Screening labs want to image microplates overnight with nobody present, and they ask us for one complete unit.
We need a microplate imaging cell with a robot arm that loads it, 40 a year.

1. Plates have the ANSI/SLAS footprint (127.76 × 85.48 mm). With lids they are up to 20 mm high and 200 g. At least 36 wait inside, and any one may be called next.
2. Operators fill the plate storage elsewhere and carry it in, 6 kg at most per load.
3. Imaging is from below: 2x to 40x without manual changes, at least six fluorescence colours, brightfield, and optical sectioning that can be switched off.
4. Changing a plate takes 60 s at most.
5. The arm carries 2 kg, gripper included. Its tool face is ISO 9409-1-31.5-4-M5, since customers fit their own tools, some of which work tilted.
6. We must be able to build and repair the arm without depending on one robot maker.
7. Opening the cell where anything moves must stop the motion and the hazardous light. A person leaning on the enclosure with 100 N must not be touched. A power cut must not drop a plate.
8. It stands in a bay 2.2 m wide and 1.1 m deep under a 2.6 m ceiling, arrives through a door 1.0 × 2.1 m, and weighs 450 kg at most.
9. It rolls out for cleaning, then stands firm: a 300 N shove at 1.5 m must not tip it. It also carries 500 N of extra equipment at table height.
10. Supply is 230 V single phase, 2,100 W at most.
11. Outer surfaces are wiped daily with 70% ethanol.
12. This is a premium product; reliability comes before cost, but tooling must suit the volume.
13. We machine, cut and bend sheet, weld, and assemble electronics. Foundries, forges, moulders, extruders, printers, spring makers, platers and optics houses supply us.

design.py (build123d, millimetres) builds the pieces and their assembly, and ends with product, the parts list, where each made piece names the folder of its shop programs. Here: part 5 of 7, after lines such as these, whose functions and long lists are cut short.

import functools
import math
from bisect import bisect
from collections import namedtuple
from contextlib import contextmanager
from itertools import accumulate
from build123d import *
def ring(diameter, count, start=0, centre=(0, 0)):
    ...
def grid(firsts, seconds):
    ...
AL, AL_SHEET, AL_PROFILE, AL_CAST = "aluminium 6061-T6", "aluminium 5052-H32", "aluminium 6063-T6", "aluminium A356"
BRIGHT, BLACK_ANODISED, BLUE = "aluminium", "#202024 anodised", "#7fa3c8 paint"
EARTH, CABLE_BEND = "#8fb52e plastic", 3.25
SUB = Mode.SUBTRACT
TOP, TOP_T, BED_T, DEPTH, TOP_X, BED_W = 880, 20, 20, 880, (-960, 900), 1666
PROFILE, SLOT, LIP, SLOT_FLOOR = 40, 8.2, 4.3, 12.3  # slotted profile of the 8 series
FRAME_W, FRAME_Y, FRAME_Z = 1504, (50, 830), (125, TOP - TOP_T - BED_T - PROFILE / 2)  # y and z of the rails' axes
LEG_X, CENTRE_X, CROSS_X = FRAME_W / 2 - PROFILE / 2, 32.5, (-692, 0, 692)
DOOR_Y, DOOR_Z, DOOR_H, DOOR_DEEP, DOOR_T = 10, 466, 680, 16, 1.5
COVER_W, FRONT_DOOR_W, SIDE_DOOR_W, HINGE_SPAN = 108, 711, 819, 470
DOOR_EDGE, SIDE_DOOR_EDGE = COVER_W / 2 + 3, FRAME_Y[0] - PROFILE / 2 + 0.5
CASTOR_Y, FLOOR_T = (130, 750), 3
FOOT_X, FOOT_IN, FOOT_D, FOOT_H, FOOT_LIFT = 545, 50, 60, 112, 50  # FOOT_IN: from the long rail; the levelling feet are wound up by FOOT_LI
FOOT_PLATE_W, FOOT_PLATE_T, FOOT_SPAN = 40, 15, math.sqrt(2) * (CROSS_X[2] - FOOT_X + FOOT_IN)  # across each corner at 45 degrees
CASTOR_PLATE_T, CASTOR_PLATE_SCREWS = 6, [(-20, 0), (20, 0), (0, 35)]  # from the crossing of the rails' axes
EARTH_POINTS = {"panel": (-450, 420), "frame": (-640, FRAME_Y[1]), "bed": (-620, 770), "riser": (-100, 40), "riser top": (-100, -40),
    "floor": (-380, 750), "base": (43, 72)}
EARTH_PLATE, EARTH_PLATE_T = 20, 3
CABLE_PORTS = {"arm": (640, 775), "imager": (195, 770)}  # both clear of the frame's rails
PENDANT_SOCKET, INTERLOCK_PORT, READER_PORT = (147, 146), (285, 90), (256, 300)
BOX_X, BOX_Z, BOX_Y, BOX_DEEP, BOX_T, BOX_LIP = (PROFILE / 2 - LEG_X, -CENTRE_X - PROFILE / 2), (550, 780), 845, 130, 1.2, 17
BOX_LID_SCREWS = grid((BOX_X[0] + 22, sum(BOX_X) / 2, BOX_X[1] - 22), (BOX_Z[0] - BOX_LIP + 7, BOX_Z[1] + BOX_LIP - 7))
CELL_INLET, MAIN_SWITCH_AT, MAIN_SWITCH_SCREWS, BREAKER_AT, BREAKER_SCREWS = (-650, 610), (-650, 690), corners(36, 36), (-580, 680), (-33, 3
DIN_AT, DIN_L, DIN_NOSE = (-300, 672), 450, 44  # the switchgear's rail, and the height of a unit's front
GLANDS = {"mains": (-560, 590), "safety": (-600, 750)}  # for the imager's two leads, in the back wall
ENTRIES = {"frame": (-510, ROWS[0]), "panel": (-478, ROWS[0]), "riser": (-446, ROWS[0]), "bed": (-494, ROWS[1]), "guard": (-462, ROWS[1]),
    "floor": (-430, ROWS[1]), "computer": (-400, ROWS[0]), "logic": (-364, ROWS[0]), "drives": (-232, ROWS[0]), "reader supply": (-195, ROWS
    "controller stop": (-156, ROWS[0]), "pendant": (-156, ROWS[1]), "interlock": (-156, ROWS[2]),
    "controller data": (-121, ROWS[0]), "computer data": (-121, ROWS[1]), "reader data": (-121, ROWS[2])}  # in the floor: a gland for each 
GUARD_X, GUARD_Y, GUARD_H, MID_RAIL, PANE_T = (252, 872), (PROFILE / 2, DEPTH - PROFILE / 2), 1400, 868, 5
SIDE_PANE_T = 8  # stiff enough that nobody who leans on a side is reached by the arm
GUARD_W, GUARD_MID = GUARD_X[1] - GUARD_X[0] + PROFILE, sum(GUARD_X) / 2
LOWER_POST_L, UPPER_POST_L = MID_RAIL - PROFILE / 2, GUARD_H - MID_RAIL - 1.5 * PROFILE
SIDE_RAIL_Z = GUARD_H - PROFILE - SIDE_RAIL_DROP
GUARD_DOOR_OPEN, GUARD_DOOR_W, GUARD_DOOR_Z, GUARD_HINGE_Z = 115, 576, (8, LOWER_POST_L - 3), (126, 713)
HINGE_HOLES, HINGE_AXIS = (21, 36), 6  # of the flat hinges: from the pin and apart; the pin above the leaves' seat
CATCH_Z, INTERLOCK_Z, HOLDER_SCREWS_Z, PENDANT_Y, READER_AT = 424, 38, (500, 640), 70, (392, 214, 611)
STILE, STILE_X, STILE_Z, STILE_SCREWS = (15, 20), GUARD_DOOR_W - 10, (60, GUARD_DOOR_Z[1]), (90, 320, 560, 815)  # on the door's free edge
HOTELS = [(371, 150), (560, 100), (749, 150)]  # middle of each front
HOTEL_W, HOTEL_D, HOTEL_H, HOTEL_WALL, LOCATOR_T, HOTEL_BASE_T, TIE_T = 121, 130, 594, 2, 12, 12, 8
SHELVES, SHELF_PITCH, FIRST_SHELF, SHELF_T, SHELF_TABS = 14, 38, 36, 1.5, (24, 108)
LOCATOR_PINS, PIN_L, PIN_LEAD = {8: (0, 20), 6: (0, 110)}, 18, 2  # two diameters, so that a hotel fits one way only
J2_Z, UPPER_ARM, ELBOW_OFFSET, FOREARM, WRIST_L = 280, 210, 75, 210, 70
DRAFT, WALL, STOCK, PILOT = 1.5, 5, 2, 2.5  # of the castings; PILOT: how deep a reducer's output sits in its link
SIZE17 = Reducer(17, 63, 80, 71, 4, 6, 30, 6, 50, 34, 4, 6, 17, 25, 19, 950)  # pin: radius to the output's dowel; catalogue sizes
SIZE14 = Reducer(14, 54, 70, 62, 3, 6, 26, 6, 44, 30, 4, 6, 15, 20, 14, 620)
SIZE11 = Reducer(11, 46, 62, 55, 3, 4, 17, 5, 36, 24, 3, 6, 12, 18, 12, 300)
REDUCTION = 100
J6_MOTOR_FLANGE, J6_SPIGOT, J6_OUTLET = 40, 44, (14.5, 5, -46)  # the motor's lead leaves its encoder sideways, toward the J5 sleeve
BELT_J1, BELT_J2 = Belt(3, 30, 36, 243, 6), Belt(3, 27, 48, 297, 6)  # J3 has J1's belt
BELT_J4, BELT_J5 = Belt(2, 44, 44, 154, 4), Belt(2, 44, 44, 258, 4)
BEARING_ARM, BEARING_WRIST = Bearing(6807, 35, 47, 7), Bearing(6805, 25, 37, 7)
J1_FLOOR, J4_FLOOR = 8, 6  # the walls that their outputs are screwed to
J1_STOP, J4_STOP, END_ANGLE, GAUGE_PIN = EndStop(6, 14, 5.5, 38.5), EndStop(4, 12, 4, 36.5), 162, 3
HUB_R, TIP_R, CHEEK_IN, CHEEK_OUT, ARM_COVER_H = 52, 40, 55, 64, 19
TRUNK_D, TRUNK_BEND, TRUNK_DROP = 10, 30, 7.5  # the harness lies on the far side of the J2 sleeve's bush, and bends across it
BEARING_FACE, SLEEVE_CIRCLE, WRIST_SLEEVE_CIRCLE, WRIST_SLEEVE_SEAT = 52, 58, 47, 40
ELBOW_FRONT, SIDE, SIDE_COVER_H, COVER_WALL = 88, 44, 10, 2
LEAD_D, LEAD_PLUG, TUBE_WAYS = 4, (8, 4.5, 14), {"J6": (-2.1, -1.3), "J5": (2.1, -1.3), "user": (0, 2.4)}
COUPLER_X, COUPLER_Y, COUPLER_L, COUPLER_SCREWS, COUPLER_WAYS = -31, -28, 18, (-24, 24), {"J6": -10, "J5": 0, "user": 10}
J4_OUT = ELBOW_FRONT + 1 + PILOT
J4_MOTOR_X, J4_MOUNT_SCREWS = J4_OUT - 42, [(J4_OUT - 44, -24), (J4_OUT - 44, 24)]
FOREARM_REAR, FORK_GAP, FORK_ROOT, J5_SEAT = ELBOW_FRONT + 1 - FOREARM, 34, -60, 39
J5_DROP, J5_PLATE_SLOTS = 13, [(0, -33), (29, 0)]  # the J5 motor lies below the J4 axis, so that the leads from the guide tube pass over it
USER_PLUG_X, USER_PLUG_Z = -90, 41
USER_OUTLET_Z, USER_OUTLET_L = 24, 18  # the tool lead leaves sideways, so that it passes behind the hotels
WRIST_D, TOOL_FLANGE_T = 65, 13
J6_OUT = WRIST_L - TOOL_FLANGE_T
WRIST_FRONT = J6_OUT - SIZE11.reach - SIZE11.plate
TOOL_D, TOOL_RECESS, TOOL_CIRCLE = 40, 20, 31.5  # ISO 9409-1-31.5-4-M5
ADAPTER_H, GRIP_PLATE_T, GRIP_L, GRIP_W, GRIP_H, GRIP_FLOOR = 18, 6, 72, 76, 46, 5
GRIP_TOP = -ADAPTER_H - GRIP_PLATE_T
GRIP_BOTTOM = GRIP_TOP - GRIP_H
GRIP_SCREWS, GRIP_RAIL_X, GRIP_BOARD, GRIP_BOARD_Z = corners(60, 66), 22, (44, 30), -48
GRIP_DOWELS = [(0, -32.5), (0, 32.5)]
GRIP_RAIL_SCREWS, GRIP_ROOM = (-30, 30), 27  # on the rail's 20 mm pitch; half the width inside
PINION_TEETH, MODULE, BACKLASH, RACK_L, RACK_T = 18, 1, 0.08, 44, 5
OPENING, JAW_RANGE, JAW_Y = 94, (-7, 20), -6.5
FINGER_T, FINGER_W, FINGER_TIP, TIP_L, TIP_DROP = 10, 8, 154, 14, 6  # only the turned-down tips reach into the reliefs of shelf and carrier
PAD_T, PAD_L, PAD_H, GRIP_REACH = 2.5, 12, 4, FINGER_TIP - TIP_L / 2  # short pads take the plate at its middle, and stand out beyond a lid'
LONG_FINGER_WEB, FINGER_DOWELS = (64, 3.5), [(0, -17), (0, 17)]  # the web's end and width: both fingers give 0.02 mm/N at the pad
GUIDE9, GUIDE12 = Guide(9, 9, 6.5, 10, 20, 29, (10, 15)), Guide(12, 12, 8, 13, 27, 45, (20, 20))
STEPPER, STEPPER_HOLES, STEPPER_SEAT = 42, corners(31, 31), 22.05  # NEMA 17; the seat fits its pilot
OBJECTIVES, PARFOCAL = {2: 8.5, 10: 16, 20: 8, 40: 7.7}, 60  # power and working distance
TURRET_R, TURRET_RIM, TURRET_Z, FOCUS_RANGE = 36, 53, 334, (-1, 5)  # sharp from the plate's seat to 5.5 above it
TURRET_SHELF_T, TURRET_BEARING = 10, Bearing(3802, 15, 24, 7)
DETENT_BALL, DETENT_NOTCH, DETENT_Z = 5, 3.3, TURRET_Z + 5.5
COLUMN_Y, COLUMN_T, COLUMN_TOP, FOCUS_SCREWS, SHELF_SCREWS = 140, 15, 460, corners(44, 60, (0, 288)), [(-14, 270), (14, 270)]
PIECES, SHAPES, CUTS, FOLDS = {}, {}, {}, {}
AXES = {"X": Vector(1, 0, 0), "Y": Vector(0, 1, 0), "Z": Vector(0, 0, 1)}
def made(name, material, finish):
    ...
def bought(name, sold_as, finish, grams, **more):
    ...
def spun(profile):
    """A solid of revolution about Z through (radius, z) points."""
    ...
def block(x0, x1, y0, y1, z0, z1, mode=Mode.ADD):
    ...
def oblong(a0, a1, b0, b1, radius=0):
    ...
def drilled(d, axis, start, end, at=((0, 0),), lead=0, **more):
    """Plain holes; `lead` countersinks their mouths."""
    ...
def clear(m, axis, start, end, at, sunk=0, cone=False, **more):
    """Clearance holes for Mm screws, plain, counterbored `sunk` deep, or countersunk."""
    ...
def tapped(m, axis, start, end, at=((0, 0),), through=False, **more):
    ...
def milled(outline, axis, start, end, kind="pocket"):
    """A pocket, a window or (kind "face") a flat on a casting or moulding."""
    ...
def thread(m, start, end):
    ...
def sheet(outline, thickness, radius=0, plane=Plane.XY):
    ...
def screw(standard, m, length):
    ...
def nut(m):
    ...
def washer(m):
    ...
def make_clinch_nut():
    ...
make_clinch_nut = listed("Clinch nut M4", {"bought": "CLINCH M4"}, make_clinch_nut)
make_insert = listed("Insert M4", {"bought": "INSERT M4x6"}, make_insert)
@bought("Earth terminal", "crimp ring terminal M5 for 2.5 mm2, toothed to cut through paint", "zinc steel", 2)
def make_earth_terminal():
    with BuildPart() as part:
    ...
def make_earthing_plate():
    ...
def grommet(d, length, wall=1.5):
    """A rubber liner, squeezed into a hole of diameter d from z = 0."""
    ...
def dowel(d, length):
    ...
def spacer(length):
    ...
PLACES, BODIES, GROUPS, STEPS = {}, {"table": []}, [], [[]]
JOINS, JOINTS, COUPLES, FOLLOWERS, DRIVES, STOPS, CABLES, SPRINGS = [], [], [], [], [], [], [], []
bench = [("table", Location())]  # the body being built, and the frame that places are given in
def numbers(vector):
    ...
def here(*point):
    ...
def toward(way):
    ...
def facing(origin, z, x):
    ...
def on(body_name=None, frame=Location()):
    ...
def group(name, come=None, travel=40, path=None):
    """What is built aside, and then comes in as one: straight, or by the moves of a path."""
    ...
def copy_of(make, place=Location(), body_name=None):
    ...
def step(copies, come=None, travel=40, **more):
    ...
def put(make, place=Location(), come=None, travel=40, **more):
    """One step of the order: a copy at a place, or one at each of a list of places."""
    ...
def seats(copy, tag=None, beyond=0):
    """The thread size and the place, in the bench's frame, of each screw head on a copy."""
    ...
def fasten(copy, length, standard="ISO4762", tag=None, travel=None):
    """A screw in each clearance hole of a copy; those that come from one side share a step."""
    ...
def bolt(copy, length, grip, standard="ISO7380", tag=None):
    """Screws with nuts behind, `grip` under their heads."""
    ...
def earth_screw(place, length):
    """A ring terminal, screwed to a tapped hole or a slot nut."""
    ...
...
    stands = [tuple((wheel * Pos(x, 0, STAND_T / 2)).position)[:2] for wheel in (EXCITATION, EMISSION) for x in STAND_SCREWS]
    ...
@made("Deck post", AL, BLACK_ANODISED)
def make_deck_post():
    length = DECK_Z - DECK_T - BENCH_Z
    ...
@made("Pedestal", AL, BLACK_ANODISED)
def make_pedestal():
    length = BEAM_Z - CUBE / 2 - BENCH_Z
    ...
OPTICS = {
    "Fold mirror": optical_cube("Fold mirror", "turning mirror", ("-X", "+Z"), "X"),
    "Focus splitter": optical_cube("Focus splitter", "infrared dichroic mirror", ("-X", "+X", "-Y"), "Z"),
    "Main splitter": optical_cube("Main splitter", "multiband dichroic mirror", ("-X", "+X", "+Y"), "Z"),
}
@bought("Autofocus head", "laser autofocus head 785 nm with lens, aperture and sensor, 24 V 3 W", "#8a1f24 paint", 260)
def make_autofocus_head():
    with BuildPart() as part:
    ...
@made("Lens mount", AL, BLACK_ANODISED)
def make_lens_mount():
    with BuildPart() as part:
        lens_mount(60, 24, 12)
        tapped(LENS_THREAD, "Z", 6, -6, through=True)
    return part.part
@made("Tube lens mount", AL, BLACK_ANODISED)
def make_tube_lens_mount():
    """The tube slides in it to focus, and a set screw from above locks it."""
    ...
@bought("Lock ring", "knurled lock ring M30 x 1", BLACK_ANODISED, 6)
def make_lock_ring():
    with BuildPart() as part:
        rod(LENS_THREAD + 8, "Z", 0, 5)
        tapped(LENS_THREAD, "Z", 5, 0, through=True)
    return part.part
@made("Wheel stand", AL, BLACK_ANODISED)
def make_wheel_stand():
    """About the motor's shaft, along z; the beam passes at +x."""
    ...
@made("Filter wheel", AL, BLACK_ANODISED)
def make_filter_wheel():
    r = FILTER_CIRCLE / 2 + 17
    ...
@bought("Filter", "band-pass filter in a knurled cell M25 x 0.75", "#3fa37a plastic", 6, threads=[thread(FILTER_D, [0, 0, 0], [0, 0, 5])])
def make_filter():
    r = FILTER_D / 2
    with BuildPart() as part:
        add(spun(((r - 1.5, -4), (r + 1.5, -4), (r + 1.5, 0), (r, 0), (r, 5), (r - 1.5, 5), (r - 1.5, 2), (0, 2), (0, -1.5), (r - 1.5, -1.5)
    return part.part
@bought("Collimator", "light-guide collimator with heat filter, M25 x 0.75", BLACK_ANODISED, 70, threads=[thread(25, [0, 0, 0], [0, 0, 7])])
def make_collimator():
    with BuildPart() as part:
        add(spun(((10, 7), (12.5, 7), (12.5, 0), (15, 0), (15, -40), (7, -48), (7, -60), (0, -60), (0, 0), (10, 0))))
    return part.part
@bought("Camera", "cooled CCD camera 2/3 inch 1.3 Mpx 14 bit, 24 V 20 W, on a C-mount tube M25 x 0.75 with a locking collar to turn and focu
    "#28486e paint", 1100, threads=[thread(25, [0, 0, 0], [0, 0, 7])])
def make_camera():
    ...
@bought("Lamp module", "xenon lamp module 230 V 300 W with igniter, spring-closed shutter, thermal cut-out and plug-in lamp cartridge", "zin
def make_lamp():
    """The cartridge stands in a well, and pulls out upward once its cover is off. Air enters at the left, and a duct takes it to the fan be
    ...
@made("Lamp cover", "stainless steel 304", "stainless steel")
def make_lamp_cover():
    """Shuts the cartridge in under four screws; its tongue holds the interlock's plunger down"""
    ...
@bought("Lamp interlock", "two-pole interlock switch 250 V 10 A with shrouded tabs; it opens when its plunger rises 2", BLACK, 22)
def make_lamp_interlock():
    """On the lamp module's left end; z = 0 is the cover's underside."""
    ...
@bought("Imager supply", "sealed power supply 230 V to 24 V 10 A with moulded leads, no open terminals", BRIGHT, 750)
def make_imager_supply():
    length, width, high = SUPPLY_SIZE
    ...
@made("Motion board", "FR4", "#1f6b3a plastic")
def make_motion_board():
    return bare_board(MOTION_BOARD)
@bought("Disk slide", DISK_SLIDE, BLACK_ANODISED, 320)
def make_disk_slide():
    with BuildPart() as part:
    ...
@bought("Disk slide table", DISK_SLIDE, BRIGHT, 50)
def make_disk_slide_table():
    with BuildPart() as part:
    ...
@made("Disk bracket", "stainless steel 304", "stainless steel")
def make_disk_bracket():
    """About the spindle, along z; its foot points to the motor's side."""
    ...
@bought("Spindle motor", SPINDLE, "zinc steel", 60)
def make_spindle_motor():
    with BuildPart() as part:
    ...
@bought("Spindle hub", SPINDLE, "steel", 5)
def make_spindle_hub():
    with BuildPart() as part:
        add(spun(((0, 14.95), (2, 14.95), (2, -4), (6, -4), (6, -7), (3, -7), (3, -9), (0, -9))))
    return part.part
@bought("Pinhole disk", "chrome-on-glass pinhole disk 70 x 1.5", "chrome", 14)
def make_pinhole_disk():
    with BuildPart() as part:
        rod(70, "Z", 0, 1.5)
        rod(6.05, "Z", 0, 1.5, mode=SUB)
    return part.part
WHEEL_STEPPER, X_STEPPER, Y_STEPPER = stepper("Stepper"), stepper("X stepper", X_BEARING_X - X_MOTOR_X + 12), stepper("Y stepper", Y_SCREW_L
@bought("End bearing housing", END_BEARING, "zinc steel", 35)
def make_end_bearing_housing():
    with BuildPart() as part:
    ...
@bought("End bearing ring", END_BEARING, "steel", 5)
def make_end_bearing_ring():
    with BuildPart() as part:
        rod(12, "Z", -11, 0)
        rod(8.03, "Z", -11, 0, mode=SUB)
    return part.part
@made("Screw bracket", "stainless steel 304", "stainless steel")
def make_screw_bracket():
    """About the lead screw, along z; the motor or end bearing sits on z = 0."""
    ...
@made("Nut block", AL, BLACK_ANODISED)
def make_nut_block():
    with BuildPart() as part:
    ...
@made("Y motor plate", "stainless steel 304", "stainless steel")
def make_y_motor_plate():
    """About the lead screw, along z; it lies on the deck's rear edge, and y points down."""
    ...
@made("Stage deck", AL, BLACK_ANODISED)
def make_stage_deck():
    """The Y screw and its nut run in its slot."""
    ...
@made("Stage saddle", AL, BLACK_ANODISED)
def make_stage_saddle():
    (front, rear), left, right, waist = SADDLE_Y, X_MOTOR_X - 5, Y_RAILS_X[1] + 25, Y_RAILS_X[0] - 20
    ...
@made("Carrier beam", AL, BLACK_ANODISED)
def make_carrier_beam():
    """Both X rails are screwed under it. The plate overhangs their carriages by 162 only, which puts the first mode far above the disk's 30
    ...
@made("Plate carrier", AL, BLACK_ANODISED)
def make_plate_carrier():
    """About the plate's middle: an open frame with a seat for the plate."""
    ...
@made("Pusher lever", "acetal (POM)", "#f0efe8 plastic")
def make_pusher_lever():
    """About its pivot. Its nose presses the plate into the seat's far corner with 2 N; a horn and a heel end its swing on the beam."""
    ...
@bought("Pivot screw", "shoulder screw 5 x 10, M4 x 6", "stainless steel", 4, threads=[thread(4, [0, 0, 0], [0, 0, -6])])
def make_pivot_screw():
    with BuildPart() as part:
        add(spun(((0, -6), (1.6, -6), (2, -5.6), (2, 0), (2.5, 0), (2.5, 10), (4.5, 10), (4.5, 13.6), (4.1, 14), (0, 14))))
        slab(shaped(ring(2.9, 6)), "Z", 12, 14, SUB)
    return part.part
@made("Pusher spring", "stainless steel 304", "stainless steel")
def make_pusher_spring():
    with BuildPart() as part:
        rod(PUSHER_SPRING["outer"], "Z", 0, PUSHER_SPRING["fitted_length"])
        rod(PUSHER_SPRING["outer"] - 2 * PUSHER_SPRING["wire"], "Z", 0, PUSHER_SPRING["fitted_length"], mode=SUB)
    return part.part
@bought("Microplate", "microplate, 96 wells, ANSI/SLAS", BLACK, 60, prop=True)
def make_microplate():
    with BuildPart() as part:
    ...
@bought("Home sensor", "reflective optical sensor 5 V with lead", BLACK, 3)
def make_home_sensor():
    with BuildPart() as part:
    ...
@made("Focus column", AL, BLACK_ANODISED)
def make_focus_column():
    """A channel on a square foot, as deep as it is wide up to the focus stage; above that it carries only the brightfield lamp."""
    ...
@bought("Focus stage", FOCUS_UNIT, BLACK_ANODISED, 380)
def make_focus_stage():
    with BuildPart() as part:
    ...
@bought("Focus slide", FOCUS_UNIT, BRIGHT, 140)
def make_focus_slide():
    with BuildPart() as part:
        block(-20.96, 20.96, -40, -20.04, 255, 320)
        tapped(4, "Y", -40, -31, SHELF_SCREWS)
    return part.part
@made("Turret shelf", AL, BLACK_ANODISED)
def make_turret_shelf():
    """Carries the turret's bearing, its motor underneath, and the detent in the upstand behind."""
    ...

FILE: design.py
@made("Objective turret", "aluminium 7075-T6", BLACK_ANODISED)
def make_objective_turret():
    """Runs in its own bearing; at each objective the detent's ball seats on the two edges of a notch in the rim."""
    r, journal, low = TURRET_RIM, TURRET_BEARING.bore / 2 + 0.005, -1 - TURRET_BEARING.width
    with BuildPart() as part:
        turned(((journal - 0.4, low), (journal, low + 0.4), (journal, -1), (journal + 1.3, -1), (journal + 1.3, 0), (r - 0.3, 0), (r, 0.3), (r, 7.7),
            (r - 0.3, 8), (8, 8), (8, 14.5), (7.5, 15)), ((3, low), (3, low + 11), (2.5, low + 11), (2.5, 15)))  # only the far end grips the shaft
        drilled(8, "Z", 8, 0, STEPPER_HOLES)  # the motor's screws are tightened through these, once the turret has centred it
        tapped(25, "Z", 8, 0, ring(2 * TURRET_R, len(OBJECTIVES)), through=True)
        for k in range(len(OBJECTIVES)):
            milled(Rot(0, 0, 360 * k / len(OBJECTIVES)) * oblong(r - 2, r + 4, -DETENT_NOTCH / 2, DETENT_NOTCH / 2, 1.6), "Z", 8, 3.5)
        tapped(3, "X", 8, 1.9, [(0, 11)], through=True)
    return part.part


PLUNGER = "spring ball plunger M8 x 16 with locking patch, ball 5, light spring 3 N"


@bought("Plunger body", PLUNGER, "stainless steel", 4, threads=[thread(8, [0, 0, 0], [0, 0, -16])])
def make_plunger_body():
    with BuildPart() as part:
        r = DETENT_BALL / 2 + 0.03
        add(spun(((0, -16), (4, -16), (4, -0.6), (3.4, 0), (r, 0), (r, -7), (0, -7))))
        block(-0.6, 0.6, -4, 4, -16, -14.5, SUB)
    return part.part


@bought("Plunger ball", PLUNGER, "steel", 0.5)
def make_plunger_ball():
    with BuildPart() as part:
        Sphere(DETENT_BALL / 2)
    return part.part


@functools.cache
def objective(power):
    @bought(f"Objective {power}x", f"microscope objective {power}x, long working distance, M25 x 0.75", "chrome", 150,
        threads=[thread(25, [0, 0, 0], [0, 0, -5])])
    def make():
        tip = PARFOCAL - OBJECTIVES[power]
        with BuildPart() as part:
            add(spun(((9, -5), (12.5, -5), (12.5, 0), (14, 0), (14, 32), (12, 34), (12, tip - 8), (6, tip), (4, tip), (4, tip - 1), (0, tip - 1),
                (0, 0), (9, 0))))
        return part.part

    return make


LAMP_SCREWS = ring(20, 3, 90)


@made("Lamp arm", AL, BLACK_ANODISED)
def make_lamp_arm():
    with BuildPart() as part:
        sheet(oblong(-20, 20, -20, COLUMN_Y + COLUMN_T, 6), 4)
        clear(4, "Z", 4, 0, [(x, COLUMN_Y + COLUMN_T / 2) for x in (-12, 12)])
        clear(3, "Z", 4, 0, LAMP_SCREWS, tag="lamp")
    return part.part


@bought("Brightfield lamp", "transmitted-light head with LED and condenser, 24 V 2.4 W", BRIGHT, 40)
def make_brightfield_lamp():
    with BuildPart() as part:
        add(spun(((0, 0), (16, 0), (16, -18), (11, -26), (9, -26), (9, -24), (0, -24))))
        tapped(3, "Z", 0, -8, LAMP_SCREWS)
    return part.part


MARKS = {}  # points that cables run to


# ======== Table, guard and hotels

PROFILES = []

def put_profile(make, place, come=None, travel=40):
    """A profile comes in with the slot nuts that later screws will need."""
    with group(f"{make.piece} {len(PLACES.get(make.piece, [])) + 1}", come or "+Z", travel):
        copy = put(make, place)
    if not come:
        STEPS[-1][-1] = {"put": STEPS[-1][-1]["put"]}
    make()
    saw = CUTS[make.piece][0]
    PROFILES.append((copy, AXES[saw["axis"]], saw["length"], GROUPS[-1]["steps"]))
    return copy


def nut_in_slot(m, face):
    """A slot nut under a point of a profile's face, whose z points out."""
    face = Plane(bench[-1][1] * face)
    for copy, axis, length, steps in PROFILES:
        inside = (copy.place.inverse() * Pos(face.origin - face.z_dir * 6)).position
        if abs(inside.dot(axis)) < length / 2 and (inside - axis * inside.dot(axis)).length < PROFILE / 2:
            along = (copy.place * Pos(axis)).position - copy.place.position
            name = copy_of(slot_nut(m), bench[-1][1].inverse() * Plane(face.origin, along, face.z_dir).location, "table").name
            if len(steps) == 1:
                steps.append({"put": [], "from": numbers(along), "travel": length + 20})
            return steps[1]["put"].append(name)
    raise ValueError(f"no profile at {face.origin}")


def fasten_to_slots(copy, length, grip, standard="ISO7380", tag=None, travel=None):
    for m, place in seats(copy, tag, grip):
        nut_in_slot(m, place)
    return fasten(copy, length, standard, tag, travel)


def earth_profile(place):
    """A ring terminal on a plate that spreads the screw's load over both lips of the slot."""
    nut_in_slot(5, place)
    put(make_earthing_plate, place, Plane(place).z_dir, 15)
    return earth_screw(place * Pos(0, 0, EARTH_PLATE_T), 14)


def fit_feet(level):
    """Wound down and locked, each stands on 62 of bare stem."""
    for side, (y, inward) in grid((-1, 1), ((FRAME_Y[0], 1), (FRAME_Y[1], -1))):
        with on(frame=Pos(side * FOOT_X, y + inward * FOOT_IN) * Rot(0, 0, inward * (90 - 45 * side))):
            fasten_to_slots(put(make_foot_plate, Pos(0, 0, level), "-Z", 20), 25, FOOT_PLATE_T, "ISO4762")
            with group(f"foot {len(PLACES['Foot plate'])}", "-Z", 90):
                put(make_levelling_foot, Pos(0, 0, FOOT_LIFT))
                put(nut(16), Pos(0, 0, level) * Rot(180, 0, 0), "+Z", 70)


def build_frame():
    middle_y, middle_z = sum(FRAME_Y) / 2, sum(FRAME_Z) / 2
    turn = {(y, z): Pos(0, y, z) * Rot(0, 0, 180 * (y > middle_y)) * Rot(0, 180 * (z < middle_z), 0) for y, z in grid(FRAME_Y, FRAME_Z)}
    for level, z in enumerate(FRAME_Z):
        rails = [put_profile(make_long_rail, turn[FRAME_Y[0], z], "+Z" if level else None)]
        for x in CROSS_X:
            put_profile(make_cross_rail, Pos(x, middle_y, z), "+Z")
        rails.append(put_profile(make_long_rail, turn[FRAME_Y[1], z], "+Z"))
        if not level:
            for x, y in grid((-LEG_X, -CENTRE_X, CENTRE_X, LEG_X), FRAME_Y):
                put_profile(make_upright, Pos(x, y, middle_z), "+Z")
            with group("floor", "+Z", 720):
                floor = put(make_floor_panel, Pos(0, 0, z + PROFILE / 2))
                MARKS["floor earth"] = earth_stud(floor, 12, FLOOR_T)
            fasten_to_slots(floor, 14, FLOOR_T, travel=720)
        for rail in rails:
            fasten(rail, 45, tag="cross rails")
            fasten(rail, 45, tag="uprights")
        if not level:
            under = z - PROFILE / 2
            castors = [Pos(x, y, under) * Rot(0, 0, -90 if (x, y) == (CROSS_X[2], CASTOR_Y[0]) else 90) for x, y in grid(CROSS_X[::2], CASTOR_Y)]
            for place in castors:
                nut_in_slot(8, place * Rot(180, 0, 0))
            plates = [Pos(x, y, under - CASTOR_PLATE_T) * Rot(0, 0, 180 * (y > middle_y)) for x, y in grid(CROSS_X[::2], FRAME_Y)]
            for plate in put(make_castor_plate, plates, "-Z", 20):
                fasten_to_slots(plate, 16, CASTOR_PLATE_T, "ISO4762")
            put(make_castor, [Pos(0, 0, -CASTOR_PLATE_T) * place for place in castors], "-Z", 30)
            fit_feet(under - FOOT_PLATE_T)
            MARKS["frame earth"] = earth_profile(Pos(*EARTH_POINTS["frame"], z + PROFILE / 2))
            join(put(make_arm_controller, Pos(400, 400, z + PROFILE / 2 + FLOOR_T), "+Z", 720), floor, "rests")
            join(put(make_computer, Pos(-520, 400, z + PROFILE / 2 + FLOOR_T), "+Z", 720), floor, "rests")
    with group("bed", "+Z", 40), on(frame=Pos(0, 0, TOP - TOP_T - BED_T)):
        bed = put(make_bed_plate)
        MARKS["bed earth"] = earth_screw(facing((*EARTH_POINTS["bed"], 0), "-Z", "+X"), 10)
    worktop = put(make_worktop, Pos(0, 0, TOP - TOP_T), "+Z")
    fasten_to_slots(worktop, 50, TOP_T + BED_T, "ISO10642", "frame")
    fasten(worktop, 35, "ISO10642", "bed")
    for liner, ports in ((grommet(50, TOP_T + BED_T, 4), CABLE_PORTS.values()), (grommet(12, TOP_T + BED_T), (INTERLOCK_PORT, READER_PORT))):
        join(put(liner, [Pos(*p, TOP) for p in ports], "+Z", 50), worktop, "press")
    put(make_pendant_plug, Pos(*PENDANT_SOCKET, TOP), "+Z", 60)
    put(nut(22), Pos(*PENDANT_SOCKET, TOP - TOP_T - BED_T - 5), path=[[0, 0, -70], [0, -200, 0]])
    return bed, worktop


def hang_door(name, make, place, lock_x, side):
    hinges = [Pos(0, s * HINGE_SPAN / 2) for s in (-1, 1)]
    with on(frame=place):
        with group(name, "-Z", 70):
            with on(name):
                leaf = put(make)
            blades = [step([copy_of(make_door_hinge_blade, p), copy_of(make_door_hinge_leaf, p, name)], "-Z", 70)[0] for p in hinges]
            with on(name):
                fasten(leaf, 6, "ISO7380")
        for blade, hinge in zip(blades, hinges):
            if side == "side":
                fasten_to_slots(blade, 12, 2.5, tag=side, travel=16)
            else:  # the screw is brought in from the open rear, below the switch box
                ((m, head),), ((_, slot),) = seats(blade, side), seats(blade, side, 2.5 + DOOR_T)
                nut_in_slot(m, slot)
                moves = (Plane(head).z_dir * 16, -hinge.position, AXES["Z"] * DEPTH)
                put(screw("ISO7380", m, 14), head, path=[numbers(toward(move)) for move in moves])
        joint(name, "hinge", name, (DOOR_PIN[0], 0, DOOR_PIN[1]), "+Y", (0, 110), after={f"{name} lock": 90})
        with on(name, Pos(lock_x, 0, 0)):
            turn = {"at": here(0, 0, 0), "axis": numbers(toward("+Z")), "angle": 90}
            lock = step([copy_of(make_lock_body), copy_of(make_lock_cam, body_name=f"{name} lock")], "-Z", 45, turn=turn)
            join(lock[0], leaf, "snap")
            joint(f"{name} lock", "hinge", f"{name} lock", (0, 0, 0), "+Z", (0, 90))


def fit_glands(points, outside, inside):
    put(make_cable_gland, [facing((x, outside, z), "+Y", "+X") for x, z in points], "+Y", 20)
    put(nut(16), [facing((x, inside, z), "-Y", "+X") for x, z in points], "-Y", 20)


def fit_switch_box():
    """Returns the ways of each unit in it: those in its roof, and those in its floor."""
    ways = {}

    def clip_on(unit, place, rail):
        copy = put(unit.make, place, (place * Pos(0, -1)).position - place.position)
        join(copy, rail, "snap")
        ways[copy.name] = [[way_point(*(place * Pos(x, y, s * unit.height / 2)).position) for x, y in unit.ways] for s in (1, -1)]

    with on(frame=Pos(0, BOX_Y, 0)):
        with group("switch box", "+Y", BOX_DEEP + 30):
            box = put(make_switch_box)
            join(put(make_clinch_nut, [facing((x, BOX_T - BOX_DEEP, z), "+Y", "+X") for x, z in BOX_LID_SCREWS], "+Y", 15), box, "press")
            put(make_cable_gland, [facing((*p, BOX_Z[0]), "-Z", "+X") for p in ENTRIES.values()], "-Z", 20)
            put(nut(16), [Pos(*p, BOX_Z[0] + BOX_T) for p in ENTRIES.values()], "+Z", 20)
            fit_glands(GLANDS.values(), BOX_T, 0)
            rail = put(make_top_hat_rail, Pos(DIN_AT[0], 0, DIN_AT[1]), "-Y")
            bolt(box, 8, BOX_T + 1, tag="rail")
            MARKS["box earth"] = earth_stud(box, 10, BOX_T, turn=-90)
            put(make_cell_inlet, facing((CELL_INLET[0], 0, CELL_INLET[1]), "-Y", "+X"), "-Y")
            fasten(box, 6, "ISO7380", "inlet")
            x, z = MAIN_SWITCH_AT
            put(make_main_switch, facing((x, 0, z), "-Y", "+X"), "-Y")
            fasten(put(make_main_switch_handle, facing((x, BOX_T, z), "+Y", "+X"), "+Y"), 12, "ISO7380")
            with group("breaker", "-Y", 40):
                place = Pos(BREAKER_AT[0], 17.5 - BREAKER.depth, BREAKER_AT[1]) * Rot(0, 0, 180)
                clip_on(BREAKER, place * Pos(-BREAKER.width / 2, 0), put(make_breaker_frame, place))
            fasten(box, 10, "ISO7380", "breaker")
            x = DIN_AT[0] - DIN_L / 2 + 20
            for unit in SWITCHGEAR:
                clip_on(unit, Pos(x, 0, DIN_AT[1]), rail)
                x += unit.width + 8
        fasten_to_slots(box, 12, BOX_T, travel=14)
        with group("switch box lid", "-Y", 30):
            lid = put(make_switch_box_lid)
            MARKS["lid earth"] = earth_stud(lid, 10, BOX_T, turn=-90)
        fasten(lid, 8, "ISO7380")
    return ways


def close_cabinet():
    put(make_centre_cover, facing((0, DOOR_Y, DOOR_Z), "+Y", "+X"), "-Y", 70)
    for label, s, inward in (("left", -1, "+X"), ("right", 1, "-X")):
        hang_door(f"{label} side door", make_side_door, facing((s * (LEG_X + 40), SIDE_DOOR_EDGE, DOOR_Z), inward, "+Y"),
            FRAME_Y[1] - SIDE_DOOR_EDGE, "side")
    for label, s, way in (("left", -1, "-X"), ("right", 1, "+X")):
        hang_door(f"{label} door", make_front_door, facing((s * DOOR_EDGE, DOOR_Y, DOOR_Z), "+Y", way), LEG_X - DOOR_EDGE, "front")
    with on(frame=Pos(0, FRAME_Y[1] + PROFILE / 2, 0)):
        with group("rear panel", "+Y", 50):
            panel = put(make_cabinet_rear_panel)
            MARKS["panel earth"] = earth_stud(panel, 10, DOOR_T)
        fasten_to_slots(panel, 12, DOOR_T)


def build_guard(bed, worktop):
    left = GUARD_X[0] - PROFILE / 2
    upper = TOP + MID_RAIL + PROFILE / 2 + UPPER_POST_L / 2
    posts = [(x, y, Rot(0, 0, 180 * (y > DEPTH / 2))) for x, y in grid(GUARD_X, GUARD_Y)]
    for x, y, _ in posts:
        put_profile(make_hinge_post if (x, y) == (GUARD_X[1], GUARD_Y[0]) else make_lower_post, Pos(x, y, TOP + LOWER_POST_L / 2), "+Z")
    fasten(bed, 60)
    post_screws = [place for _, place in seats(worktop, "posts")]
    put(washer(8), post_screws, "-Z", 10)
    put(screw("ISO4762", 8, 40), [place * Pos(0, 0, 1.6) for place in post_screws], "-Z", 55)
    MARKS["guard earth"] = earth_profile(facing((GUARD_X[1] - PROFILE / 2, GUARD_Y[1], TOP + 30), "-X", "+Z"))
    for y in GUARD_Y:
        fasten(put_profile(make_guard_rail, Pos(GUARD_MID, y, TOP + MID_RAIL), "+Z"), 45)
    uppers = [put_profile(make_upper_post, Pos(x, y, upper) * turn, "+Z") for x, y, turn in posts]
    for x, y, _ in posts:
        place = Pos(x, y, TOP + MID_RAIL + PROFILE / 2) * Rot(0, 0, 180 * (x > GUARD_MID)) * Pos(PROFILE / 2, 0)
        fasten_to_slots(put(make_angle_bracket, place, "+Z"), 16, 5, "ISO4762")
    for x in GUARD_X:
        put_profile(make_guard_side_rail, Pos(x, DEPTH / 2, TOP + MID_RAIL), "-X" if x < GUARD_MID else "+X", 50)
        for y, inward in zip(GUARD_Y, (1, -1)):
            place = Pos(x, y + inward * PROFILE / 2, TOP + MID_RAIL + PROFILE / 2) * Rot(0, 0, 90 * inward)
            fasten_to_slots(put(make_angle_bracket, place, "+Z"), 16, 5, "ISO4762")
    for x in GUARD_X:
        put_profile(make_guard_side_rail, Pos(x, DEPTH / 2, TOP + SIDE_RAIL_Z), "+Z", 70)
    for post in uppers:
        fasten(post, 45)
    for y in GUARD_Y:
        fasten(put_profile(make_guard_rail, Pos(GUARD_MID, y, TOP + GUARD_H - PROFILE / 2), "+Z"), 45)

    with on(frame=facing((GUARD_MID, 3, upper), "-Y", "+X")):
        fixings = [Pos(x, y) * Rot(0, 0, turn) for x, y, turn in front_fixings()]
        for block_copy in put(make_pane_block, [p * Pos(0, 0, -PANE_T) for p in fixings], "+Z", 50):
            fasten_to_slots(block_copy, 20, 10, "ISO4762")
        put(make_front_pane, come="+Z")
        for cap in put(make_cover_washer, fixings, "+Z"):
            fasten(cap, 16, "ISO7380")

    with on(frame=Pos(GUARD_X[0], PROFILE, TOP + READER_AT[2] - 3)):
        with group("reader", "-X", 260):
            bracket = put(make_reader_bracket)
            place = Pos(READER_AT[0] - GUARD_X[0], READER_AT[1] - PROFILE, 3)
            step([copy_of(make_barcode_reader, place), copy_of(make_reader_plug, place)], "+Z")
            fasten(bracket, 8, "ISO7380", "reader")
        fasten_to_slots(bracket, 12, 3)
    inner = GUARD_X[0] + PROFILE / 2
    catch = put(make_door_catch, Pos(inner, GUARD_Y[0], TOP + CATCH_Z), "-Y", 50)
    fasten_to_slots(catch, 20, 10, "ISO4762", travel=40)
    fasten_to_slots(put(make_door_interlock, Pos(inner, GUARD_Y[0], TOP + INTERLOCK_Z), "-Y", 50), 30, 20, "ISO4762", travel=90)

    for place in sill_blocks():
        fasten(put(make_pane_block, place, "+Z", 30), 20)
    panes = {"left": (make_left_lower_pane, make_side_upper_pane), "right": (make_right_lower_pane, make_side_upper_pane),
        "rear": (make_rear_lower_pane, make_rear_upper_pane)}
    for name, (wall, fixings) in GUARD_WALLS.items():
        thickness, length = (PANE_T, 16) if name == "rear" else (SIDE_PANE_T, 20)
        with on(frame=wall):
            for make in panes[name]:
                leaf = put(make, come="+Z")
                fasten_to_slots(leaf, length, thickness)
                fasten(leaf, 16, "ISO7380", "sill")
            for cap in put(make_cover_washer, [Pos(x, MID_RAIL, thickness) for x in fixings], "+Z"):
                fasten_to_slots(cap, length, thickness + 2)
    fasten_to_slots(put(make_roof_pane, Pos(GUARD_MID, 0, TOP + SIDE_RAIL_Z + PROFILE / 2), "+Z"), 16, PANE_T)

    with on(frame=facing((left - SIDE_PANE_T, PENDANT_Y, TOP), "-X", "-Y")):
        holder = put(make_pendant_holder, come="+Z")
        fasten_to_slots(holder, 20, SIDE_PANE_T + 2)
        heights = {make_stop_button: 73, make_stop_key: 89, make_spare_key: 89 + KEY_EYE}
        pendant = step([copy_of(make_pendant), *(copy_of(make, Pos(0, STOP_Y, z)) for make, z in heights.items()),
            copy_of(make_reset_button, Pos(RESET_AT))], path=[numbers(toward("+Y") * 14), numbers(toward("+Z") * 40)])
        join(pendant[0], holder, "rests")
        MARKS["pendant"] = [way_point(0, 368, 30), way_point(0, 330, 30)]

    with on(frame=facing((GUARD_X[1] - HINGE_HOLES[0], 0, TOP), "-Y", "-X")):
        with group("guard door", "+Z", 40):
            swing = Pos(0, 0, HINGE_AXIS) * Rot(0, -GUARD_DOOR_OPEN, 0) * Pos(0, 0, -HINGE_AXIS)
            with on("guard door", swing):
                leaf = put(make_guard_door)
                put(make_door_handle, Pos(DOOR_HANDLE_AT[0], -DOOR_HANDLE_AT[1]), "+Z")
                fasten(leaf, 12, "ISO7380")
                put(make_interlock_actuator, Pos(GUARD_DOOR_W - 28, -INTERLOCK_Z), "+Z")
                fasten(leaf, 10, "ISO7380", "actuator")
                put(make_door_stile, Pos(STILE_X, 0), "+Z")
                fasten(leaf, 12, "ISO7380", "stile")
                strike = put(make_catch_plate, Pos(GUARD_DOOR_W - 5, -CATCH_Z, -PANE_T), "-Z")
                join(strike, leaf, "glue")
            hinges = [step([copy_of(GUARD_HINGE[0], Pos(0, -z)), copy_of(GUARD_HINGE[1], Pos(0, -z) * swing, "guard door")], "-X")
                for z in GUARD_HINGE_Z]
            with on("guard door"):
                for _, moving in hinges:
                    bolt(moving, 18, HINGE_AXIS + PANE_T, "ISO10642")
        for fixed, _ in hinges:
            fasten_to_slots(fixed, 16, HINGE_AXIS, "ISO10642", travel=17)
        joint("guard door", "hinge", "guard door", (0, -GUARD_HINGE_Z[0], HINGE_AXIS), "-Y", (-GUARD_DOOR_OPEN, 180 - GUARD_DOOR_OPEN))
        STOPS.append({"joint": "guard door", "at": -GUARD_DOOR_OPEN, "between": [strike.name, catch.name]})


def fit_locators():
    locators = put(make_hotel_locator, [Pos(*p, TOP) for p in HOTELS], "+Z")
    for locator in locators:
        for d, point in LOCATOR_PINS.items():
            join(put(dowel(d, PIN_L), locator.place * Pos(*point), "+Z"), locator, "press")
        fasten(locator, 45)
    return locators


def build_hotels(locators):
    """They go in through the guard's open door, as in use."""
    for k, aside in ((1, 0), (2, -15), (0, 25)):
        way_out = [[0, 0, PIN_L - LOCATOR_T + 2], [0, -100, 0], [aside, 0, 0], [0, -220, 0]]
        with on(frame=locators[k].place):
            with group(f"hotel {k + 1}", path=[move for move in way_out if any(move)]):
                left = put(make_hotel_left_wall, Pos(-INNER_W / 2, 0))
                base = put(make_hotel_base, Pos(0, 0, LOCATOR_T), "+X")
                put(make_hotel_tie, Pos(0, 0, HOTEL_H - TIE_T), "+X")
                fasten(left, 10, "ISO7380")
                put(make_shelf, [Pos(0, 0, z - SHELF_T) for z in SHELF_LEVELS], "+X")
                fasten(put(make_hotel_right_wall, Pos(INNER_W / 2, 0), "+X"), 10, "ISO7380")
        join(base, locators[k], "rests")


# ======== The arm, from its base out. Its screws and all set screws go in with threadlocker.


def fit_pulley(belt, teeth, shaft, z, come):
    """A pulley on the flat of a shaft along the bench's z."""
    wheel = put(pulley(belt.pitch, belt.width, teeth, shaft), Pos(0, 0, z), come, 25)
    length = 4 if tip_radius(belt, teeth) - 0.4 * belt.pitch - shaft / 2 > 3.5 else 3  # it stays under the belt's teeth
    put(screw("ISO4026", 3, length), facing((shaft / 2 - 0.5 + length, 0, z + pulley_width(belt) / 2), "+X", "+Z"), "+X", 30)
    return wheel


def fit_reducer(name, unit, fixed_to, drives):
    """A reducer at the bench's origin, and the free hinge of its input."""
    *_, housing, output, wave = unit
    parts = step([copy_of(housing), copy_of(output, body_name=drives), copy_of(wave, body_name=f"{name} input")])
    joint(f"{name} input", "hinge", f"{name} input", (0, 0, 0), "+Z")
    turn = toward("+Z").dot(Vector(next(j["axis"] for j in JOINTS if j["name"] == name))) * (1 if fixed_to == "parent" else -1)
    COUPLES.append({"follows": f"{name} input", "drive": name, "ratio": -REDUCTION * round(turn), "between": [parts[2].name, parts[1].name],
        "unit": True})
    return parts


def fit_servo(name, motor, rotor_body, come=None):
    size, stator, rotor, brake, encoder = motor
    parts = step([copy_of(stator), copy_of(rotor, body_name=rotor_body), copy_of(brake), copy_of(encoder)], come, 30)
    rated, peak, speed = RATINGS[name]
    DRIVES.append({"joint": name, "by": [parts[0].name, parts[1].name], "rated": rated, "peak": peak, "speed": speed, "brake": True})
    MOTOR_LEADS[name] = way_point(0, 0, -size.stator - size.brake - size.encoder)
    return parts[0]


def belted_reducer(name, unit, belt, place, fixed_to, drives, side, length):
    """A reducer with its pulley, brought in from its own front or rear and screwed down by its flange."""
    size, tail = unit[:2]
    z = -size.reach - size.plate - tail
    with on(frame=place):
        with group(f"{name} reducer", "-Z" if side == "rear" else "+Z", 150 if name == "J1" else 50):
            housing = fit_reducer(name, unit, fixed_to, drives)[0]
            with on(f"{name} input"):
                wheel = fit_pulley(belt, belt.driven, size.shaft, z, "-Z")
        fasten(housing, length, tag=side)
        return wheel, bench[-1][1] * Pos(0, 0, z + pulley_width(belt) / 2)


def belted_motor(name, motor, plate, belt, driven, place, come, travel, side, length):
    """A motor on its plate with its pulley, and the belt from there to the reducer."""
    size = motor[0]
    with on(frame=place):
        with group(f"{name} motor", come, travel):
            fit_servo(name, motor, f"{name} rotor")
            mount = put(plate, come="+Z", travel=25)
            fasten(mount, 8, "ISO7380", "motor")
            with on(f"{name} rotor"):
                wheel = fit_pulley(belt, belt.driver, size.shaft, (5 if name == "J4" else size.shaft_l - pulley_width(belt)), "+Z")
        fasten(mount, length, "ISO7380", side)
        joint(f"{name} rotor", "hinge", f"{name} rotor", (0, 0, 0), "+Z")
    strap = put(timing_belt(belt), bench[-1][1].inverse() * driven[1], in_place="wound")
    COUPLES.append({"follows": f"{name} rotor", "drive": f"{name} input", "between": [wheel.name, driven[0].name], "belt": strap.name})


def second_bearing(link, hub_body, size, make_sleeve, at_z, face, cheek):
    """The bearing in a hub's -y side, and the sleeve that holds it from the cheek."""
    inner, outer = ball_bearing(size)
    place = facing((0, -face, at_z), "+Y", "+X")
    rings = step([copy_of(inner, place), copy_of(outer, place, hub_body)], "-Y", 30)
    tube = put(make_sleeve, facing((0, -cheek, at_z), "+Y", "+X"), "-Y", 30)
    fasten(tube, 10)
    join(rings[1], link, "press")
    liner = grommet(size.bore - 7, int(cheek - face + size.width + 4))
    join(put(liner, facing((0, -cheek - 4, at_z), "-Y", "+X"), "-Y", 35), tube, "press")


def fit_board(size, place, height, come):
    """The spacers for a board, and the board's place on them; z = 0 of the given place is the wall that carries them."""
    with on(frame=place):
        put(spacer(height), [Pos(*p) for p in board_holes(size)], come, 20)
        return bench[-1][1] * Pos(0, 0, height)


def close_board(make, place):
    with on(frame=bench[-1][1].inverse() * place):
        board = put(make, come="+Z", travel=20)
        fasten(board, 5)
    return board


# Rated and peak torque at the joint (motor x gearing x 0.72, limited by the reducer), and speed at 5400 rpm (J2: 6000).
# The 2 kg of payload include the 1 kg gripper. So laden and stretched out, J2 holds 31 N m and J3 13: half of their peak is left to speed up.
RATINGS = {"J1": (22, 66, 270), "J2": (32.6, 70, 202.5), "J3": (13.7, 36, 270), "J4": (5, 11, 324), "J5": (5, 11, 324), "J6": (4.4, 11, 324)}
MOTOR_LEADS = {}


def build_gripper():
    """On the tool face, in the gripper's frame."""
    with group("adapter", "-Z", 20):
        adapter = put(make_gripper_adapter)
        join(put(dowel(5, 30), Pos(TOOL_CIRCLE / 2, 0, GRIP_TOP), "+Z", 35), adapter, "press")
    fasten(put(make_gripper_plate, Pos(0, 0, GRIP_TOP), "-Z", 15), 30)
    rail, carriage = guide(GUIDE9, GRIP_W, GRIP_RAIL_SCREWS)
    jaw_z = GRIP_BOTTOM - GUIDE9.height - RACK_T
    with group("gripper", "-Z", 20):
        housing = put(make_gripper_body, Pos(0, 0, GRIP_BOTTOM))
        join(put(dowel(3, 10), [Pos(*p, GRIP_TOP - 6) for p in GRIP_DOWELS], "+Z", 15), housing, "press")
        join(put(grommet(9, GRIP_W // 2 - GRIP_ROOM), facing((-15, GRIP_W / 2, GRIP_TOP - 12), "+Y", "+X"), "+Y", 20), housing, "press")
        with group("gripper board", "+Z", 45):
            close_board(make_gripper_board, fit_board(GRIP_BOARD, facing((GRIP_L / 2 - 3, 0, GRIP_BOARD_Z), "-X", "-Y"), 10, None))
        fasten(housing, 8, "ISO7380", "board")
        place = facing((0, 0, GRIP_BOTTOM + GRIP_FLOOR), "-Z", "+X")
        motor = step([copy_of(make_gear_motor, place), copy_of(make_gear_motor_shaft, place, "pinion")], "+Z", 65)
        fasten(housing, 8, tag="motor")
        with on("pinion"):
            pinion = put(make_gripper_pinion, Pos(0, 0, jaw_z), "-Z", 20)
            put(screw("ISO4026", 3, 4), facing((5.5, 0, jaw_z + 8), "+X", "+Z"), "+X", 10)
        joint("pinion", "hinge", "pinion", (0, 0, jaw_z), "+Z")
        stops = put(screw("ISO4762", 3, 5), [facing((*p, GRIP_BOTTOM), "-Z", "+X") for p in grip_stops()], "-Z", 25)
        for name, side, jaw in (("fingers", 1, "left jaw"), ("right finger", -1, "right jaw")):
            with on(frame=Rot(0, 0, 90 - 90 * side)):
                place = facing((GRIP_RAIL_X, 0, GRIP_BOTTOM), "-Z", "+Y")
                track, slider = step([copy_of(rail, place), copy_of(carriage, place * Pos(JAW_Y, 0), jaw)], "-Z", 25)
                fasten(track, 8)
                joint(name, "slide", jaw, (GRIP_RAIL_X, JAW_Y, jaw_z), "+Y", JAW_RANGE)
                with on(jaw):
                    with on(frame=Pos(GRIP_RAIL_X, JAW_Y, jaw_z)), group(f"{jaw} rack", "-Z", 15):
                        rack = put(make_jaw_rack)
                        join(put(dowel(3, 10), [Pos(*p, RACK_T - 10) for p in FINGER_DOWELS], "-Z", 15), rack, "press")
                    fasten(rack, 8, "ISO10642")
            ends = stops[2:] if side > 0 else stops[1::-1]
            STOPS.extend({"joint": name, "at": at, "between": [slider.name, stop.name]} for at, stop in zip(JAW_RANGE, ends))
            per_degree = math.radians(PINION_TEETH * MODULE / 2)
            link = {"follows": "pinion", "drive": name, "ratio": 1 / per_degree, "between": [pinion.name, rack.name]}
            COUPLES.append(link if side > 0 else {"follows": name, "drive": "pinion", "ratio": per_degree, "between": [rack.name, pinion.name]})
        DRIVES.append({"joint": "fingers", "by": [motor[0].name, motor[1].name], "rated": 25, "peak": 33, "speed": 30, "brake": True})
    fasten(housing, 50)
    for side, jaw, make_finger in ((1, "left jaw", make_left_finger), (-1, "right jaw", make_right_finger)):
        with on(jaw):
            with group(f"{jaw} finger", "-Z", 15):
                blade = put(make_finger, Pos(side * GRIP_RAIL_X, side * JAW_Y, jaw_z - FINGER_T))
                pad = facing((GRIP_REACH, side * OPENING / 2, jaw_z - FINGER_T - TIP_DROP), "+Y" if side > 0 else "-Y",
                    "-X" if side > 0 else "+X")
                join(put(make_finger_pad, pad, "-Y" if side > 0 else "+Y", 10), blade, "glue")
            fasten(blade, 18)
    MARKS["flange"] = here(0, 0, 0)
    MARKS["gripper"] = [way_point(-15, 60, GRIP_TOP - 2), way_point(-15, 38, GRIP_TOP - 12), way_point(-15, 24, GRIP_TOP - 12),
        way_point(5, 17, GRIP_TOP - 14), way_point(19, 8, GRIP_TOP - 14)]
    cable(2, "black rubber", way_point(20, -8, GRIP_TOP - 12), way_point(12, -15, GRIP_TOP - 8), way_point(2, -14, GRIP_TOP - 10),
        way_point(0, -10, GRIP_TOP - 14))

def build_wrist():
    """In the wrist's frame: the J6 drive, the cap and the tool flange."""
    joint("J6", "hinge", "hand", (WRIST_L, 0, 0), "+X", (-360, 360))
    with on(frame=facing((J6_OUT, 0, 0), "+X", "+Z")):
        back = -SIZE11.reach - SIZE11.plate
        with group("J6 drive", "+Z", 70):
            wave = fit_reducer("J6", UNIT_J6, "parent", "hand")[2]
            with on(frame=Pos(0, 0, back)):
                fasten(fit_servo("J6", SERVO20, "J6 input", "-Z"), 6)
                MOTOR_LEADS["J6"] = way_point(*J6_OUTLET)
            JOINS.append([wave.name, DRIVES[-1]["by"][1], "glue"])  # it slides on; the flat drives, and retaining compound takes up the play
        fasten(put(make_wrist_cap, Pos(0, 0, -SIZE11.reach), "+Z", 25), 20)
        with on("hand"):
            fasten(put(make_tool_flange, come="+Z", travel=15), 12)
            with on(frame=facing((0, 0, TOOL_FLANGE_T), "-Z", "+X")):
                build_gripper()


def build_forearm():
    forearm = put(make_forearm, come="+X", travel=20)
    fasten(forearm, 12, tag="output", travel=170)
    join(put(make_j4_guide_tube, facing((FOREARM_REAR + PILOT + J4_FLOOR, 0, 0), "+X", "+Y"), "+X", 210), forearm, "glue")  # retaining compound
    join(put(make_blanking_plug, facing((FORK_ROOT - 2, 0, 0), "+X", "+Y"), "+X", 110), forearm, "press")
    put(make_user_plug, Pos(USER_PLUG_X, 0, USER_PLUG_Z), "+Z", 15)
    joint("J5", "hinge", "wrist", (0, 0, 0), "+Y", (-210, 30))
    with on("wrist", Rot(0, 90, 0)):
        wrist = put(make_wrist, come="+Z", travel=80)
    place = facing((0, J5_SEAT - SIZE11.reach, 0), "-Y", "-X") * Rot(0, 0, J5_LEAN)
    driven = belted_reducer("J5", UNIT_J5, BELT_J5, place, "parent", "wrist", "rear", 10)
    PLACES["J5 flexspline"][-1] *= Rot(0, 0, -J5_LEAN)
    with on("wrist"):
        fasten(wrist, 10, tag="output", travel=80)
    second_bearing(wrist, "wrist", BEARING_WRIST, make_wrist_bearing_sleeve, 0, WRIST_D / 2, WRIST_SLEEVE_SEAT)
    belted_motor("J5", SERVO30, make_small_motor_plate, BELT_J5, driven, facing((J5_MOTOR_X, J5_SEAT, -J5_DROP), "+Y", "+X"), "+Z", 75, "front", 8)
    for way, side in (("+Y", 1), ("-Y", -1)):
        fasten(put(make_forearm_cover, facing((0, side * SIDE, 0), way, "+X"), way, 15), 10)
    top = 2 * CABLE_BEND * LEAD_D - J5_DROP
    MARKS["J5 lead"] = [way_point(J5_MOTOR_X - 10, *TUBE_WAYS["J5"]), way_point(J5_MOTOR_X - 2, -18, top + 0.2), way_point(J5_MOTOR_X, -41, top + 0.2),
        way_point(J5_MOTOR_X, -41, -J5_DROP), MOTOR_LEADS["J5"]]
    MARKS["J6 lead"] = [way_point(J5_MOTOR_X - 12.5, *TUBE_WAYS["J6"]), way_point(J5_MOTOR_X - 12.5, -49, 8), way_point(0, -49, 0)]
    MARKS["user lead"] = [way_point(USER_PLUG_X, *TUBE_WAYS["user"]), way_point(USER_PLUG_X, 0, USER_PLUG_Z - 6)]
    outlet = USER_PLUG_Z + USER_OUTLET_Z
    MARKS["tool lead"] = [way_point(USER_PLUG_X, USER_OUTLET_L, outlet), way_point(USER_PLUG_X, 42, outlet - 8), way_point(-80, 62, 20),
        way_point(-50, 66, -45)]
    with on("wrist", Rot(0, 90, 0)):
        build_wrist()
        MARKS["J6 lead"] += [way_point(0, -28, 0), way_point(WRIST_FRONT + J6_OUTLET[2], -12.5, J6_OUTLET[0]), MOTOR_LEADS["J6"]]


def build_elbow(elbow):
    axis = (J4_OUT, 0, ELBOW_OFFSET)
    place = facing((ELBOW_FRONT + J4_STOP.out - J4_STOP.length, 0, ELBOW_OFFSET - J4_STOP.radius), "+X", "+Y")
    join(put(dowel(J4_STOP.pin, J4_STOP.length), place, "+X", 15), elbow, "press")
    joint("J4", "hinge", "forearm", axis, "+X", (-160, 160))
    driven = belted_reducer("J4", UNIT_J4, BELT_J4, facing(axis, "+X", "+Y"), "parent", "forearm", "front", 12)
    put(washer(3), [facing((x, SIDE, ELBOW_OFFSET + z), "+Y", "+X") for x, z in J4_MOUNT_SCREWS], "+Y", 15)
    belted_motor("J4", SERVO30, make_j4_motor_mount, BELT_J4, driven, facing((J4_MOTOR_X, centres(BELT_J4), ELBOW_OFFSET), "+X", "+Y"), "+X", 50,
        "front", 10)
    reach = COUPLER_L / 2 - 4 + LEAD_PLUG[2]
    with on(frame=Pos(COUPLER_X, COUPLER_Y, ELBOW_OFFSET)):
        plugs = [Pos(s * (reach - LEAD_PLUG[2] / 2), 0, z) for s, z in grid((-1, 1), COUPLER_WAYS.values())]
        fasten(step([copy_of(make_harness_coupler), *(copy_of(make_harness_plug, p) for p in plugs)], "-Y", 35)[0], 8, "ISO7380")
    for name, z in COUPLER_WAYS.items():
        y, rise = TUBE_WAYS[name]
        MARKS[f"{name} plug"] = [*(way_point(COUPLER_X + reach + x, COUPLER_Y, ELBOW_OFFSET + z) for x in (0, 10)), way_point(42, y, ELBOW_OFFSET + rise)]
        MARKS[f"{name} tail"] = [way_point(-24, z / 2.5 - 6, 48), way_point(-76, z / 2.5 + 2, 60 + z / 2), way_point(-76, COUPLER_Y, ELBOW_OFFSET + z),
            way_point(COUPLER_X - reach, COUPLER_Y, ELBOW_OFFSET + z)]
    for way, side in (("+Y", 1), ("-Y", -1)):
        fasten(put(make_elbow_cover, facing((0, side * SIDE, ELBOW_OFFSET), way, "+X"), way, 15), 10)
    MARKS["elbow"] = [way_point(0, -18, 7.3), way_point(-6, -10, 30)]
    MARKS["J4 branch"] = [way_point(-16, -2, 46), way_point(-36, 12, 58), way_point(-36, centres(BELT_J4), ELBOW_OFFSET)]
    with on("forearm", Pos(FOREARM, 0, ELBOW_OFFSET)):
        build_forearm()


def build_upper_arm(shoulder):
    put(make_upper_arm, come="+Z", travel=120)
    j2 = belted_reducer("J2", UNIT17, BELT_J2, facing((0, CHEEK_OUT - SIZE17.reach, 0), "-Y", "+Z"), "child", "shoulder", "rear", 14)
    with on("shoulder"):
        fasten(shoulder, 14, tag="output", travel=110)
    second_bearing(shoulder, "shoulder", BEARING_ARM, make_arm_bearing_sleeve, 0, BEARING_FACE, CHEEK_OUT)
    joint("J3", "hinge", "elbow", (0, 0, UPPER_ARM), "+Y", (-71, 70))
    with on("elbow", Pos(0, 0, UPPER_ARM)):
        elbow = put(make_elbow, come="+Z", travel=90)
    j3 = belted_reducer("J3", UNIT14, BELT_J1, facing((0, CHEEK_OUT - SIZE14.reach, UPPER_ARM), "-Y", "-Z"), "parent", "elbow", "rear", 14)
    with on("elbow"):
        fasten(elbow, 14, tag="output", travel=115)
    second_bearing(elbow, "elbow", BEARING_ARM, make_arm_bearing_sleeve, UPPER_ARM, BEARING_FACE, CHEEK_OUT)
    for name, motor, belt, driven, z in (("J2", SERVO80, BELT_J2, j2, J2_MOTOR_Z), ("J3", SERVO50, BELT_J1, j3, J3_MOTOR_Z)):
        belted_motor(name, motor, make_large_motor_plate, belt, driven, facing((0, CHEEK_OUT, z), "+Y", "+Z"), "+Z", 110, "front", 10)
    for way, side, x in (("+Y", 1, "-X"), ("-Y", -1, "+X")):
        fasten(put(make_upper_arm_cover, facing((0, side * CHEEK_OUT, 0), way, x), way, 25), 12)
    MARKS["J2 sleeve"] = [way_point(0, TRUNK_D / 2 + COVER_WALL - ARM_COVER_H - CHEEK_OUT, z) for z in (-TRUNK_DROP, 55)]
    MARKS["J3 sleeve"] = [way_point(0, -76, UPPER_ARM + 7.3)]
    MARKS["motor box"] = [way_point(0, -62, 80), way_point(0, -45, J2_MOTOR_Z)]
    MARKS["J3 branch"] = [way_point(0, -62, 112), way_point(0, -40, J3_MOTOR_Z)]
    with on("elbow", Pos(0, 0, UPPER_ARM)):
        build_elbow(elbow)
